**Frame for 230 mm paint rollers**

**Who and why**
- For decorators and keen home painters who roll walls and ceilings and change sleeves several times a day.
- We sell sleeves and poles but no frame to go with them.

**The product**
- A hand-held paint roller frame that holds a push-on sleeve. Sleeve and pole are sold separately.

**Must fit**
- Sleeves: 230 mm long, 38.1 mm bore (±0.1 mm), up to 80 mm across the pile.
- Extension poles: 3/4 inch Acme thread, 5 per inch (19.05 x 5.08 mm), at least 20 mm engaged.
- Paint trays 280 mm wide inside.

**In use**
- Sleeve goes on and comes off by hand with 15 to 50 N, dry, throughout the frame's life. No tools or loose parts.
- Roller turns freely without grease; side play at most 1.5 mm.
- Handle in line with the roller's middle, within 15 mm.
- Room for a gloved palm 100 mm wide.
- At most 400 g without sleeve.

**Loads**
- 50 N against the wall at mid-roller, with no lasting bend.
- 50 N sideways when pushed into a corner.
- Handle stays put under a 300 N pull and a 5 N·m twist.

**Environment**
- Water-based paint, daily rinsing, damp storage. No rust in a season. Paint must be kept from the turning parts, which must open for rinsing.

**Volume and cost**
- 100,000 a year.
- Factory cost at most €1.60, packed.

**Our shop**
- A general hand-tool maker: injection moulding (straight-pull tools), machining, welding, presses, tube and wire forming, powder coating, plating and assembly.
- Regular suppliers for castings, extrusions, rubber, turned wood, springs, bearings and fasteners.

# The design

## What the painter's push does

The wall pushes with 50 N at mid-sleeve, square to the frame. If the frame reaches the sleeve from one end, that force bends and twists everything back to the hand. A corner pushes 50 N along the axle one way; pulling a sleeve off loads it with up to 50 N the other way. On a pole, the handle must also pass the whole moment into the pole socket.

## Layouts weighed

| Question | Chosen | Alternative | Why it loses |
|---|---|---|---|
| Holding the sleeve | Five sprung wires between two caps | One-piece moulded drum | At 0.5° draft a 230 mm drum drawn from one end tapers 4 mm in diameter, so it grips at one end only |
| Carrying the roller | One side leg | A leg at each end | A matching second leg makes the frame 279 mm wide in a 280 mm tray, and must open for every sleeve |
| Handle position | Rod returns under the roller | Handle in line with the side leg | 50 N at 135.5 mm twists the wrist with 6.8 N·m; at 10 mm it is 0.5 N·m |
| Turning | Plain plastic hubs | Ball bearings | 25 N on an 8 x 15 mm hub is only 0.2 MPa; bearings would spend the cost aim on nothing |
| Keeping the cage on | Push-on retainer | Peened axle tip | The bent rod gives poor backing for the blow, and peening doesn't set the end play |

## One rod from axle to hand

The rod is 8 mm S355 with three right-angle bends of 12 mm centre-line radius, all in one plane. Outside the grip, the wall's push stresses the round rod most where it enters the handle, 151 mm below the axle line:

- Bending: 50 × 151 = 7,550 N·mm, over 50.3 mm³ = 150 MPa.
- Twist: 50 × 10 = 500 N·mm, over 100.5 mm³ = 5 MPa.
- Combined: √(150² + 3 × 5²) = 150 MPa, against a yield of 355 MPa.

A 6 mm rod reaches about 357 MPa by the same sum, so it fails. The 8 mm size also takes a stock washer and retainer.

The return leg's upper face is 74.5 mm below the axle line, which leaves 34.5 mm beside an 80 mm sleeve. The side leg stands 13 mm from the flange, close enough for the tray but with room for the bend.

## Stopping the grip from turning or pulling off

A plain round stem in plastic would rely on friction. The last 42 mm of the stem is therefore pressed to a 15.7 x 3.2 mm paddle, nearly the same area as the round rod, and the handle is moulded over it.

- Pull: 300 N on two shoulders of 3.85 x 3.2 mm is 12 MPa. Polypropylene yields near 30 MPa.
- Twist: 50 N at the sleeve's far end, 125 mm off the handle axis, makes 6.25 N·m. Over the faces that peaks at 6,250 / (42 × 15.7² / 6) = 3.6 MPa.

The paddle is thin in the direction of the wall's push. At its upper end the moment is 50 × 174 = 8,700 N·mm. Over 26.8 mm³ the steel alone would see 325 MPa. The moulded grip shares the bending; I estimate 205 to 220 MPa in the steel, still to be tested.

## A grip that springs

The wires are 2.7 mm spring steel, 72° apart, bowed to a free circle of 42.5 mm. A 38.1 mm sleeve pushes each in by 2.2 mm. Over the 204.5 mm between the bottoms of the caps' slots, a wire answers with about 7 N if its ends hinge and 33 N if they are clamped, as its middle then lies flat on the bore and only the rest can bend. I estimate 19 N with real sockets. At a friction of 0.3, five wires then hold 5 × 19 × 0.3 = 28.5 N; clamped ends would hold with 5 × 33 × 0.3 = 49.5 N, and a 38.0 mm bore would take that past 50 N, so new cages have to be tested in the narrowest bore against the 50 N limit, and the wire or its bow changed if they exceed it.

The bow is this high for the sake of old cages. With a free circle of 41.3 mm, pushed in by 1.6 mm, a wide bore, low bows and relaxed sockets together would leave about 12 N, 3 N too little. The higher bow leaves 12 × 2.2 / 1.6 = 16.5 N. The sockets carry more for it, so the grip has to be tested on aged cages.

The wires also set the distance between the caps: each end stands on the floor of a blind socket, 0.1 mm tight at the bottom. Radial slots at the socket mouths keep the bows pointing outward.

Both cap skirts measure 37.7 mm at their widest, so they centre a 38.1 mm bore within 0.2 mm. A 41.5 mm flange stops the sleeve, and the seat is 230 mm long to the cover's outer face.

## Thrust, end play and paint

Two ears pinched from the rod stop the inboard washer. They overlap it by 2 × 1.3 × 2 = 5.2 mm², so 50 N gives about 10 MPa. At the tip, the other washer bears on the retainer. A stepped drift bottoms on the cap as it pushes the retainer home, and so leaves 0.9 mm of end play.

A snap-on cover shuts the outer bearing and prises off at its seam for rinsing. The inner end has only its cross wall, washer and close hub to slow paint.

## The pole socket

The thread is 28 mm deep. Our tools pull cores straight, so the bore is moulded and then tapped in a jig while the next shot cools. On a pole, 50 N at the roller makes about 15 N·m at the mouth, or at least 530 N at each end of the thread. A drawn steel ferrule bands the mouth against splitting.

## Pieces and processes at 100,000 a year

| Piece | Material | Process | What it asks of the shape |
|---|---|---|---|
| Rod | S355, chrome | CNC bending, pressing, plating | One bend radius; paddle and ears in the frame's plane |
| Cage wire (5) | Spring steel, zinc | CNC forming, plating | Bends in one plane, both ends alike |
| Inboard and outboard caps | Polypropylene | Injection moulding | Walls near 2 mm, draft, sockets parallel to the axle |
| Cover | Polypropylene | Injection moulding | Barb with a 45° back |
| Handle | Polypropylene | Moulded onto the rod, tapped | Cored from the butt up both sides of the paddle |
| Ferrule | DC01, nickel | Blanking, drawing, piercing, plating | Generous corner radius |
| Washer (2) | Steel, ISO 7089 M8 | Bought | 8.4 x 16 x 1.6 mm |
| Retainer | 301 stainless | Bought | 15 x 1.3 mm, for an 8 mm shaft |

The outboard cap's mould opens in two stages, so that its rim can spread as the snap groove strips. One plastic in one colour, and a handle that needs no fitting, serve the cost aim.

## Order of assembly

1. Hold five wires in a jig, bows outward; press on the inboard cap, then the outboard cap.
2. Mould the handle onto the rod and tap it.
3. Press on the ferrule and dimple it into its groove.
4. Slide on the inboard washer, then the cage, flange first.
5. Add the outboard washer and push on the retainer.
6. Snap in the cover.

## Check against the brief

| Target | Verdict |
|---|---|
| Sleeve size | Met: 230 mm seat, skirts at most 37.7 mm |
| Pole thread, 20 mm | Met for length: 28 mm; strength to be tested |
| Tray, 280 mm | Met: 254.5 mm |
| Sleeve force, 15 to 50 N for life | To be tested on new and aged cages; by calculation about 28.5 N new, and 16.5 N with a wide bore, low bows and relaxed sockets together |
| No tools or loose parts for a sleeve change | Met |
| Free turning, no grease | To be tested; 0.25 mm hub clearance at the closest point, before plating |
| Side play, 1.5 mm | Met: 0.9 mm |
| Handle in line, 15 mm | Met: 10 mm |
| Palm, 100 mm | Met: 116 mm above the flare |
| Mass, 400 g | Met: 340 g |
| 50 N on the wall | Round rod outside the grip met at 150 MPa; paddle and grip to be tested |
| 50 N sideways | Ears met at 10 MPa; rod met where it enters the grip, at 50 × 191 / 50.3 = 190 MPa with the push on the rim of an 80 mm sleeve; retainer's hold on chrome to be tested |
| 300 N and 5 N·m on the handle | To be tested; at most 12 MPa on the plastic by calculation |
| No rust in a season | To be tested; the steel washers have no finish in the model yet and need plating, or stainless steel instead |
| Paint kept from the turning parts | Missed at the inner end, which is unsealed; the outer end has a cover that opens for rinsing, its sealing to be tested |
| €1.60 | Not costed; pieces, plating, assembly and packing have to be priced before release |

Two changes are still missing from the model below, which can't be released without them: plated or stainless washers, and closing the inboard cap's outer end with a rubber lip seal on the rod, which slides back for rinsing. The rod runs straight for only 5 mm beyond the cap, so the seal's shape and its room to slide have to be worked out, as do its drag on the roller and its cost.

Trade-offs, still open:

- The pole thread is shallow, 0.9 to 1.3 mm, because a narrower core would leave the flare too thick to mould well.
- The wires strain their sockets by nearly 4 %, and the plastic will relax. The stops on the rod still keep the cage together.
- The inboard skirt is smooth. A wet sleeve at a friction of 0.12 holds with only about 11 N, and a hard shake can move it. Either the skirt gets ribs that grip a wet bore, which aren't in the model yet, or the client has to accept 11 N, as the brief sets a force only for a dry sleeve.
- Skirts of 37.7 mm centre the sleeve well but leave 0.3 mm in a 38.0 mm bore, so moulding scatter must stay within 0.2 mm.

design.py (build123d, millimetres) builds the pieces and their assembly, and ends with product, the parts list, where each made piece names the folder of its shop programs. Its other words: bodies: what moves as one, the first standing still; joins: how the copies of a body hold; joints: a tree, each at 0 in the pose drawn; order: each copy with the way it comes from, and how far; show: about six seconds of the product at work; stands: false if it is held, hung or bolted down; set: formed after fitting; carries: the load of its use; yearly: how many are made in a year; spec: the ratings, loads, sizes and flows of such a product; turn: leaves its place by turning.

FILE: design.py
from math import cos, radians, sin, tan

from build123d import *


DRAFT, PIN_DRAFT = 0.7, 0.55
PRESS = 0.1  # interference of the wires and the ferrule
LEAD_IN = 0.4

# Rod: the stem stands on the z axis, the axle lies along x
ROD_D, BEND_R = 8, 12
AXLE_Z, RETURN_Z, SIDE_X = 299, 220.5, 125.5
STEM_DEPTH, ROD_CHAMFER = 65, 0.8
EAR_SPAN, EAR_L, EAR_T = 11, 4, 2  # pinched stop for the cage
PADDLE_L, PADDLE_W, PADDLE_T, PADDLE_NECK = 42, 15.7, 3.2, 9.6  # the stem's flattened end, which the handle is moulded over
TIP_L = 4.5  # beyond the outboard washer

# Caps: seats for a standard 230 mm sleeve of 38.1 mm (1 1/2 inch) bore, which slides over both skirts up to the flange
SEAT_L, FLANGE_X = 230, 105
SLEEVE_BORE, SEAT_PLAY = 38.1, 0.4
FLANGE_D, FLANGE_T = 41.5, 3.5
INBOARD_L, OUTBOARD_L = 19.5, 21
WALL, RIB, RING_D, EDGE_R, HUB_PROUD = 2, 1.1, 23, 0.6, 1
WEB_Z, OUTBOARD_DECK, ROOT_R = 12, 14, 0.4  # cross wall inside and outside the ring, from the cap's open face
BEARING_D, HUB_D, RECESS_D = 8.25, 12.5, 20
COVER_T, COVER_EDGE_R, SEAM = 3, 1.2, 0.3
PLUG_R, PLUG_NOSE_R, PLUG_L = 17.1, 16.5, 4.5  # the cover's snap ring
BARB, BARB_Z, BARB_ROOM = 0.35, 2.5, 0.1  # only the barb's back bears in its groove
END_PLAY = 0.9  # left by the stepped drift that pushes the retainer on
WASHER_BORE, WASHER_D, WASHER_T = 8.4, 16, 1.6  # ISO 7089 M8
RETAINER_D, RETAINER_H, RETAINER_T = 15, 1.3, 0.3  # push-on retainer for an 8 mm shaft
TEETH, TOOTH_ROOT_D, TOOTH_GAP = 6, 12, 0.8

# Cage wires: a long crown, then a knee and a ramp down to each socket; a sleeve springs the crown in
WIRES, WIRE_D, SOCKET_R = 5, 2.7, 13.2
CROWN_R, CROWN_ANGLE = 1230, 3
KNEE_R, RAMP_ANGLE = 60, 8
HEEL_R = 6
SOCKET_DEPTH, SOCKET_LAND, SOCKET_FLOOR, BOSS_D = 19, 2.5, 1.5, 5.2
SLOT_DEPTH = 9  # the ramp wedges in a radial slot, which keeps the bow pointing outward

HANDLE_TOP, TOP_ARCH_R, TOP_EDGE_R = 148, 60, 0.7
LIP_H, LIP_Y = 2.5, 2  # raised edge behind the rod
FERRULE_D, FERRULE_L, FERRULE_R = 25.4, 9.5, 1.4
FERRULE_T, FERRULE_HOLE = 0.4, 20
DIMPLE_R, DIMPLE_DEPTH, DIMPLE_Z, DIMPLE_ANGLES = 1.5, 0.6, 5.5, (45, 135)  # staked into a groove at the back
BUTT_Y = 13.5  # half the butt's depth
# Height, width, front and back from the stem's axis, fullness (2 is round)
GRIP_ROWS = [
    (25, 25.2, 12.6, 12.6, 2),
    (45, 24, 12, 12, 2),
    (80, 22.6, 11.7, 11, 2),
    (120, 21, 10.6, 9.7, 2),
    (152, 19.7, 9.6, 9.2, 2.3),
]
FLARE = [(FERRULE_L, 14.7, BUTT_Y), (17, 14.4, 13.4), (24.5, 13.6, 12.9), (32, 12, 12.1)]  # height, half width, half depth
# Floors of the thumb flat and the finger hollows: distance in front of the stem's axis, height
THUMB = [(12.3, 98), (11.1, 103.5), (9.1, 117), (7.3, 133), (7, 146)]
FINGERS = [(13.4, 49), (11.3, 55), (9.9, 66), (10.8, 79), (9.5, 90), (10.7, 102), (12.2, 108)]
THUMB_AXIS, FINGER_AXIS = 16, 4  # they are crowned about axes this far behind the stem
THUMB_STOP_R, SCOOP_REACH = 2.5, 8
MOULD_LINE_W, MOULD_LINE_H = 0.4, 0.15
HOLLOW_D, HOLLOW_END_R, FORK_D, FORK_R = 17.2, 1, 13, 1.2  # cored from the butt up both sides of the paddle
PADDLE_SKIN, STEM_FLOOR = 1.2, 3

# Pole socket: 3/4-5 Acme extension pole thread (29 degrees), at its nominal size; the cored bore leaves it stub depth
POLE_MAJOR, POLE_PITCH, POLE_DEPTH, POLE_LEAD_IN = 19.05, 5.08, 28, 1.8

SLOPE, PIN_SLOPE = tan(radians(DRAFT)), tan(radians(PIN_DRAFT))
UPWARD = (Align.CENTER, Align.CENTER, Align.MIN)
STEM_Z = HANDLE_TOP - STEM_DEPTH
SPIGOT_R = FERRULE_D / 2 - FERRULE_T + PRESS / 2
DIMPLE_CENTRE = FERRULE_D / 2 + DIMPLE_R - DIMPLE_DEPTH
SEAT_D, SOCKET_D = SLEEVE_BORE - SEAT_PLAY, WIRE_D - PRESS
COVER_R = SEAT_D / 2 - SLOPE * OUTBOARD_L
COVER_X = FLANGE_X - SEAT_L + COVER_T
INBOARD_X, OUTBOARD_X = FLANGE_X - INBOARD_L, COVER_X + OUTBOARD_L
CAGE_X, CAGE_GAP = (INBOARD_X + OUTBOARD_X) / 2, INBOARD_X - OUTBOARD_X
TO_STOP = WEB_Z + WALL + END_PLAY / 2 + WASHER_T
EAR_X, RETAINER_X = INBOARD_X + TO_STOP, OUTBOARD_X - TO_STOP
TIP_X = RETAINER_X - TIP_L
CROWN, RAMP = radians(CROWN_ANGLE), radians(RAMP_ANGLE)
HALF_WIRE, END_L = CAGE_GAP / 2 + SOCKET_DEPTH, SOCKET_DEPTH - SLOT_DEPTH
RAMP_L = (HALF_WIRE - END_L - (CROWN_R - KNEE_R) * sin(CROWN) - (KNEE_R + HEEL_R) * sin(RAMP)) / cos(RAMP)


def bent_rod():
    neck_z = STEM_Z + PADDLE_L + PADDLE_NECK
    with BuildPart() as rod:
        with BuildLine(Plane.XZ):
            FilletPolyline((0, neck_z), (0, RETURN_Z), (SIDE_X, RETURN_Z), (SIDE_X, AXLE_Z), (TIP_X, AXLE_Z), radius=BEND_R)
        with BuildSketch(Plane.XY.offset(neck_z)) as stem:
            Circle(ROD_D / 2)
        sweep()
        chamfer(rod.faces().sort_by(Axis.X)[0].edges(), ROD_CHAMFER)
        with BuildSketch(Plane.XY.offset(STEM_Z + PADDLE_L)) as paddle:
            Rectangle(PADDLE_W, PADDLE_T)
        extrude(amount=-PADDLE_L)
        loft([paddle.sketch, stem.sketch])
    return rod.part


def make_rod():
    """Two ears, pinched out of four dents, stop the inboard washer; like the paddle they lie in the frame's plane."""
    with BuildPart() as rod:
        add(bent_rod())
        with Locations(on_axle(EAR_X, 1)):
            with GridLocations(ROD_D, 0, 2, 1):
                Box(EAR_SPAN - ROD_D, ROD_D, EAR_L, align=UPWARD, mode=Mode.SUBTRACT)
            Box(EAR_SPAN, EAR_T, EAR_L, align=UPWARD)
    return rod.part


def make_cage_wire():
    with BuildPart() as wire:
        with BuildLine() as path:
            end = PolarLine((-HALF_WIRE, 0), END_L, 0)
            heel = JernArc(end @ 1, end % 1, HEEL_R, RAMP_ANGLE)
            ramp = PolarLine(heel @ 1, RAMP_L, RAMP_ANGLE)
            knee = JernArc(ramp @ 1, ramp % 1, KNEE_R, CROWN_ANGLE - RAMP_ANGLE)
            mirror(about=Plane.YZ)
            JernArc(knee @ 1, knee % 1, CROWN_R, -2 * CROWN_ANGLE)
        with BuildSketch(Plane(end @ 0, z_dir=end % 0)):
            Circle(WIRE_D / 2)
        sweep(path=path.wire())
        chamfer(wire.faces().filter_by(GeomType.PLANE).edges(), LEAD_IN)
    return wire.part


def cap_body(skirt, length, slope, deck):
    """Skirt, cross wall, bearing hub and a ribbed ring of wire sockets; the open face lies on z = 0."""
    hub, ring = HUB_D / 2, RING_D / 2
    inside, floor, dish = skirt + slope * deck - WALL, WEB_Z + WALL, deck + WALL
    lean, deep_lean = SLOPE * WEB_Z, SLOPE * deck
    socket, lead = SOCKET_D / 2, SOCKET_DEPTH - SOCKET_LAND
    with BuildPart() as cap:
        with BuildSketch(Plane.XZ) as section:
            Polygon(
                (0, -HUB_PROUD), (hub - lean, -HUB_PROUD), (hub, WEB_Z),
                (ring - RIB / 2 - lean, WEB_Z), (ring - RIB / 2, 0), (ring + RIB / 2, 0),
                (ring + RIB / 2 + deep_lean, deck), (inside, deck), (inside + deep_lean, 0),
                (skirt, 0), (skirt + slope * length, length),
                (inside + SLOPE * (length - dish), length), (inside, dish), (0, dish), align=None)
            fillet([v for v in section.vertices() if v.X > 0 and 0 < v.Y < length], ROOT_R)
            fillet(section.vertices().sort_by_distance((skirt, 0))[0], EDGE_R)
        revolve()
        # Socket bosses, each tied to the skirt and by a rib to the hub, and closed beyond the cross wall
        with BuildSketch():
            with PolarLocations(SOCKET_R, WIRES):
                Circle(BOSS_D / 2)
                Rectangle(inside + WALL / 4 - SOCKET_R, BOSS_D, align=(Align.MIN, Align.CENTER))
                Rectangle(SOCKET_R - hub + WALL / 2, RIB, align=(Align.MAX, Align.CENTER))
        for boss in extrude(amount=deck, mode=Mode.PRIVATE).solids():
            add(boss.draft(boss.faces().filter_by(Plane.XY, reverse=True), Plane.XY, -DRAFT))
        if deck < SOCKET_DEPTH:
            with BuildSketch(Plane.XY.offset(dish)):
                with PolarLocations(SOCKET_R, WIRES):
                    Circle(socket + RIB)
            extrude(amount=SOCKET_DEPTH + SOCKET_FLOOR - dish, taper=DRAFT)
        # Recess for the washer
        with BuildSketch(Plane.XY.offset(floor)):
            Circle(RECESS_D / 2)
        extrude(amount=dish - floor, taper=-DRAFT, mode=Mode.SUBTRACT)
        fillet(cap.edges(Select.LAST).sort_by(Axis.Z)[0], ROOT_R)
        # The bearing is closest at the washer; sockets and slots tighten toward their floors
        with BuildSketch(Plane.XY.offset(floor).reverse()):
            Circle(BEARING_D / 2)
        extrude(amount=floor + HUB_PROUD, taper=-PIN_DRAFT, mode=Mode.SUBTRACT)
        with PolarLocations(SOCKET_R, WIRES):
            Cone(socket + PIN_SLOPE * lead, socket, lead, align=UPWARD, mode=Mode.SUBTRACT)
            Cylinder(socket, SOCKET_DEPTH, align=UPWARD, mode=Mode.SUBTRACT)
        with BuildSketch():
            with PolarLocations(SOCKET_R, WIRES):
                SlotCenterPoint((SLOT_DEPTH * tan(RAMP) / 2, 0), (0, 0), WIRE_D)
        extrude(amount=SLOT_DEPTH, taper=PIN_DRAFT, mode=Mode.SUBTRACT)
    return cap.part


def make_inboard_cap():
    width = (FLANGE_D - SEAT_D) / 2
    with BuildPart() as cap:
        add(cap_body(SEAT_D / 2 - SLOPE * INBOARD_L, INBOARD_L + FLANGE_T, SLOPE, SOCKET_DEPTH))
        with BuildSketch(Plane.XZ) as flange:
            with Locations((SEAT_D / 2, INBOARD_L)):
                Polygon((0, 0), (width, 0), (width - SLOPE * FLANGE_T, FLANGE_T), (0, FLANGE_T), align=None)
            fillet(flange.vertices().group_by(Axis.Y)[-1].sort_by(Axis.X)[-1], EDGE_R)
        revolve()
    return cap.part


def plug(room=0, inner=0):
    """The outside of the cover's snap ring, from z = 0 down: a land, a barb with a 45 degree back, and a long lead-in."""
    crest = -BARB_Z - BARB - room
    with BuildPart() as ring:
        with BuildSketch(Plane.XZ):
            Polygon((inner, 0), (inner, -PLUG_L), (PLUG_NOSE_R + room, -PLUG_L), (PLUG_R + BARB + room, crest), (PLUG_R, -BARB_Z), (PLUG_R, 0), align=None)
        revolve()
    return ring.part


def make_outboard_cap():
    with BuildPart() as cap:
        add(cap_body(SEAT_D / 2, OUTBOARD_L, -SLOPE, OUTBOARD_DECK))
        # Groove for the cover's snap ring, which passes outside the sockets' closed ends
        add(Pos(Z=OUTBOARD_L) * plug(BARB_ROOM, PLUG_R - RIB), mode=Mode.SUBTRACT)
        chamfer(cap.edges().group_by(Axis.Z)[-1].sort_by(SortBy.RADIUS)[0], SEAM)
    return cap.part


def make_cover():
    """Its rim lies on z = 0, against the end of the outboard cap; a blade in the seam prises it off."""
    with BuildPart() as cover:
        with BuildSketch(Plane.XZ) as section:
            Polygon((0, 0), (COVER_R - SEAM, 0), (COVER_R, SEAM), (COVER_R - SLOPE * COVER_T, COVER_T), (0, COVER_T), align=None)
            fillet(section.vertices().group_by(Axis.Y)[-1].sort_by(Axis.X)[-1], COVER_EDGE_R)
        revolve()
        add(plug())
        with BuildSketch(Plane.XY.offset(-PLUG_L)):
            Circle(PLUG_R - RIB)
        extrude(amount=PLUG_L + COVER_T - WALL, taper=DRAFT, mode=Mode.SUBTRACT)
        fillet(cover.edges(Select.LAST).sort_by(Axis.Z)[-1], ROOT_R)
    return cover.part


def grip_section(z, width, front, back, fullness):
    points = []
    for angle in range(90, 450, 15):
        c, s = cos(radians(angle)), sin(radians(angle))
        r = (abs(c) ** fullness + abs(s) ** fullness) ** (-1 / fullness)
        points.append((r * c * width / 2, (back - front + r * s * (back + front)) / 2))
    with BuildSketch(Plane.XY.offset(z)) as section:
        with BuildLine():
            Spline(points, periodic=True)
        make_face()
    return section.sketch


def scoop(floor, behind):
    """What a hollow takes off the handle's front: its floor line, swung about an upright axis behind the stem."""
    with BuildPart() as cutter:
        with BuildSketch(Plane.XZ.offset(-behind)) as section:
            with BuildLine():
                line = Spline([(behind + front, z) for front, z in floor])
                Polyline(line @ 1, line @ 1 + (SCOOP_REACH, 0), line @ 0 + (SCOOP_REACH, 0), line @ 0)
            make_face()
            fillet(section.vertices().sort_by_distance(line @ 1)[0], THUMB_STOP_R)
        revolve(axis=Axis((0, behind, 0), (0, 0, -1)), revolution_arc=180)
    return cutter.part


def handle_outside():
    with BuildPart() as handle:
        loft([grip_section(*row) for row in GRIP_ROWS])
        # Arched top, and the higher lip behind the rod
        for top, way in ((HANDLE_TOP, 1), (HANDLE_TOP + LIP_H, -1)):
            with BuildSketch(Plane.XZ.offset(-LIP_Y)):
                with Locations((0, top)):
                    Rectangle(FERRULE_D, 4 * LIP_H)
                    Circle(TOP_ARCH_R, align=(Align.CENTER, Align.MAX), mode=Mode.SUBTRACT)
            extrude(amount=way * FERRULE_D, mode=Mode.SUBTRACT)
        fillet(handle.faces().filter_by(GeomType.CYLINDER).edges().filter_by(GeomType.BSPLINE), TOP_EDGE_R)
        # Flared butt and the ferrule's grooved spigot
        for z, half_width, half_depth in FLARE:
            with BuildSketch(Plane.XY.offset(z)):
                Ellipse(half_width, half_depth)
        loft()
        with BuildSketch(Plane.YZ) as butt:
            Polygon((0, FERRULE_T), (SPIGOT_R, FERRULE_T), (SPIGOT_R, FERRULE_L), (0, FERRULE_L), align=None)
            chamfer(butt.vertices().sort_by_distance((SPIGOT_R, 0))[0], FERRULE_R - FERRULE_T)
            with Locations((DIMPLE_CENTRE, DIMPLE_Z)):
                Circle(DIMPLE_R + FERRULE_T, mode=Mode.SUBTRACT)
        revolve()
        add(scoop(THUMB, THUMB_AXIS), mode=Mode.SUBTRACT)
        add(scoop(FINGERS, FINGER_AXIS), mode=Mode.SUBTRACT)
        # Mould line down the front, from the thumb stop to the butt's rim
        with BuildSketch(Plane.YZ, mode=Mode.PRIVATE) as front:
            with Locations((0, FERRULE_L + LEAD_IN)):
                Rectangle(FERRULE_D, HANDLE_TOP - 2 * THUMB_STOP_R - FERRULE_L, align=(Align.MAX, Align.MIN))
        profile = front.sketch & handle.part
        loft([Pos(k * MOULD_LINE_W, MOULD_LINE_H if k else -MOULD_LINE_H) * profile for k in (-1, 0, 1)], ruled=True)
    return handle.part


def handle_hollow():
    """A round hollow that forks where the paddle lies in its web."""
    floor, mouth = STEM_Z - STEM_FLOOR, HOLLOW_D / 2
    end = (mouth - SLOPE * floor, floor)
    with BuildPart() as hollow:
        with BuildSketch(Plane.XZ) as section:
            Polygon((0, 0), (mouth + POLE_LEAD_IN, 0), (mouth, POLE_LEAD_IN), end, (0, floor), align=None)
            fillet(section.vertices().sort_by_distance(end)[0], HOLLOW_END_R)
        revolve()
        with BuildSketch(Plane.XY.offset(floor)) as fork:
            Circle(FORK_D / 2)
            Rectangle(HOLLOW_D, PADDLE_T + 2 * PADDLE_SKIN, mode=Mode.SUBTRACT)
            fillet(fork.vertices(), FORK_R)
        for prong in extrude(amount=STEM_FLOOR + PADDLE_L + PADDLE_NECK / 4, mode=Mode.PRIVATE).solids():
            add(prong.draft(prong.faces().filter_by(Plane.XY, reverse=True), Plane.XY.offset(floor), PIN_DRAFT))
    return hollow.part


def make_handle():
    with BuildPart() as handle:
        add(handle_outside())
        add(bent_rod(), mode=Mode.SUBTRACT)
        add(handle_hollow(), mode=Mode.SUBTRACT)
        # The pole thread is tapped after moulding, as the moulds can't unscrew a core
        Cylinder(POLE_MAJOR / 2, FERRULE_T + POLE_DEPTH, align=UPWARD, mode=Mode.SUBTRACT)
    return handle.part


def ferrule_cup():
    with BuildPart() as ferrule:
        Cylinder(FERRULE_D / 2, FERRULE_L, align=UPWARD)
        fillet(ferrule.edges().sort_by(Axis.Z)[0], FERRULE_R)
        offset(amount=-FERRULE_T, openings=ferrule.faces().sort_by(Axis.Z)[-1])
        Hole(FERRULE_HOLE / 2)
    return ferrule.part


def make_ferrule():
    dimples = [Rot(Z=angle) * Pos(DIMPLE_CENTRE, 0, DIMPLE_Z) for angle in DIMPLE_ANGLES]
    with BuildPart() as ferrule:
        with Locations(dimples):
            Sphere(DIMPLE_R + FERRULE_T)
        Cylinder((FERRULE_D - FERRULE_T) / 2, FERRULE_L, align=UPWARD, mode=Mode.INTERSECT)
        add(ferrule_cup())
        with Locations(dimples):
            Sphere(DIMPLE_R, mode=Mode.SUBTRACT)
    return ferrule.part


def make_washer():
    with BuildPart() as washer:
        Cylinder(WASHER_D / 2, WASHER_T, align=UPWARD)
        Hole(WASHER_BORE / 2)
    return washer.part


def make_retainer():
    """Its rim lies on z = 0; its teeth lean toward the axle's tip and bite when it is pushed back."""
    rim, root, bite = RETAINER_D / 2, TOOTH_ROOT_D / 2, (ROD_D - PRESS) / 2
    with BuildPart() as retainer:
        with BuildSketch(Plane.XZ):
            Polygon((root, 0), (rim, 0), (rim, RETAINER_T), (root, RETAINER_T), (bite, RETAINER_H), (bite, RETAINER_H - RETAINER_T), align=None)
        revolve()
        with PolarLocations(root / 2, TEETH):
            Box(root, TOOTH_GAP, RETAINER_H, align=UPWARD, mode=Mode.SUBTRACT)
    return retainer.part


def on_axle(x, way):
    """A place on the axle, with the piece's z axis along +x (way 1) or -x (way -1)."""
    return Location((x, 0, AXLE_Z)) * Rot(Y=90) * Rot(X=0 if way > 0 else 180)


if __name__ == "__main__":
    wire, washer = make_cage_wire(), make_washer()
    assembly = Compound(children=[
        Location() * make_rod(),  # Rod-1
        Location() * make_handle(),  # Handle-1
        Location() * make_ferrule(),  # Ferrule-1
        on_axle(EAR_X, -1) * washer,  # Washer-1
        on_axle(RETAINER_X, 1) * washer,  # Washer-2
        on_axle(RETAINER_X, -1) * make_retainer(),  # Retainer-1
        on_axle(INBOARD_X, 1) * make_inboard_cap(),  # Inboard cap-1
        on_axle(OUTBOARD_X, -1) * make_outboard_cap(),  # Outboard cap-1
        on_axle(COVER_X, -1) * make_cover(),  # Cover-1
        *[Pos(CAGE_X, 0, AXLE_Z) * Rot(X=360 * k / WIRES - 90) * Pos(Y=SOCKET_R) * wire for k in range(WIRES)],  # Cage wire
    ])

BLUE = "#3149bd plastic"
WIRE_COPIES = [f"Cage wire-{k + 1}" for k in range(WIRES)]
CAP_COPIES = ["Inboard cap-1", "Outboard cap-1"]

product = {
    "name": "Cage paint roller frame, 230 mm",
    "yearly": 100000,
    "pieces": {
        "Rod": {"folder": "rod", "material": "structural steel S355", "finish": "chrome"},
        "Handle": {"folder": "handle", "material": "PP", "finish": BLUE},
        "Ferrule": {"folder": "ferrule", "material": "steel DC01", "finish": "nickel", "set": True},
        "Inboard cap": {"folder": "inboard_cap", "material": "PP", "finish": BLUE},
        "Outboard cap": {"folder": "outboard_cap", "material": "PP", "finish": BLUE},
        "Cover": {"folder": "cover", "material": "PP", "finish": BLUE},
        "Cage wire": {"folder": "cage_wire", "material": "spring steel", "finish": "zinc steel"},
        "Washer": {"bought": "ISO7089 M8"},
        "Retainer": {"bought": "push-on retaining clip for 8 mm shaft, 15 x 1.3", "material": "stainless spring steel 301", "finish": "stainless steel"},
    },
    "bodies": {
        # The washers float on the axle, and the wires spring under a sleeve
        "frame": ["Rod-1", "Handle-1", "Ferrule-1", "Washer-1", "Washer-2", "Retainer-1"],
        "cage": [*CAP_COPIES, "Cover-1", *WIRE_COPIES],
    },
    "joins": [
        ["Handle-1", "Rod-1", "overmould"],
        ["Ferrule-1", "Handle-1", "crimp"],  # pressed on, then dimpled into the groove
        ["Retainer-1", "Rod-1", "clamp"],  # its teeth bite the axle
        ["Cover-1", "Outboard cap-1", "snap"],
        *[[copy, cap, "press"] for copy in WIRE_COPIES for cap in CAP_COPIES],
    ],
    "joints": [{"name": "turn", "type": "hinge", "on": "frame", "moves": "cage", "at": [CAGE_X, 0, AXLE_Z], "axis": [1, 0, 0]}],
    "order": [
        {"put": ["Rod-1"]},
        {"put": ["Handle-1"], "from": [0, 0, -1], "travel": STEM_DEPTH + 10},  # moulded on
        {"put": ["Ferrule-1"], "from": [0, 0, -1], "travel": 2 * FERRULE_L},
        {"put": ["Washer-1"], "from": [-1, 0, 0], "travel": SEAT_L + 10},
        {"group": "cage", "steps": [
            {"put": ["Inboard cap-1"]},
            {"put": WIRE_COPIES, "from": [-1, 0, 0], "travel": 2 * SOCKET_DEPTH},
            {"put": ["Outboard cap-1"], "from": [-1, 0, 0], "travel": 2 * SOCKET_DEPTH},
        ]},
        {"put": ["@cage"], "from": [-1, 0, 0], "travel": SEAT_L + 10},
        {"put": ["Washer-2"], "from": [-1, 0, 0], "travel": OUTBOARD_L},
        {"put": ["Retainer-1"], "from": [-1, 0, 0], "travel": OUTBOARD_L},
        {"put": ["Cover-1"], "from": [-1, 0, 0], "travel": OUTBOARD_L},
    ],
    "show": [{"move": {"turn": 720}, "seconds": 3}, {"move": {"turn": 0}, "seconds": 3}],
    "carries": [{"on": CAP_COPIES, "newtons": 50, "way": [0, -1, 0]}],  # the wall, through the sleeve
    "spec": {"size": [254.5, 41.5, 320], "grams": 340},
    "stands": False,  # held by hand or on a pole
}
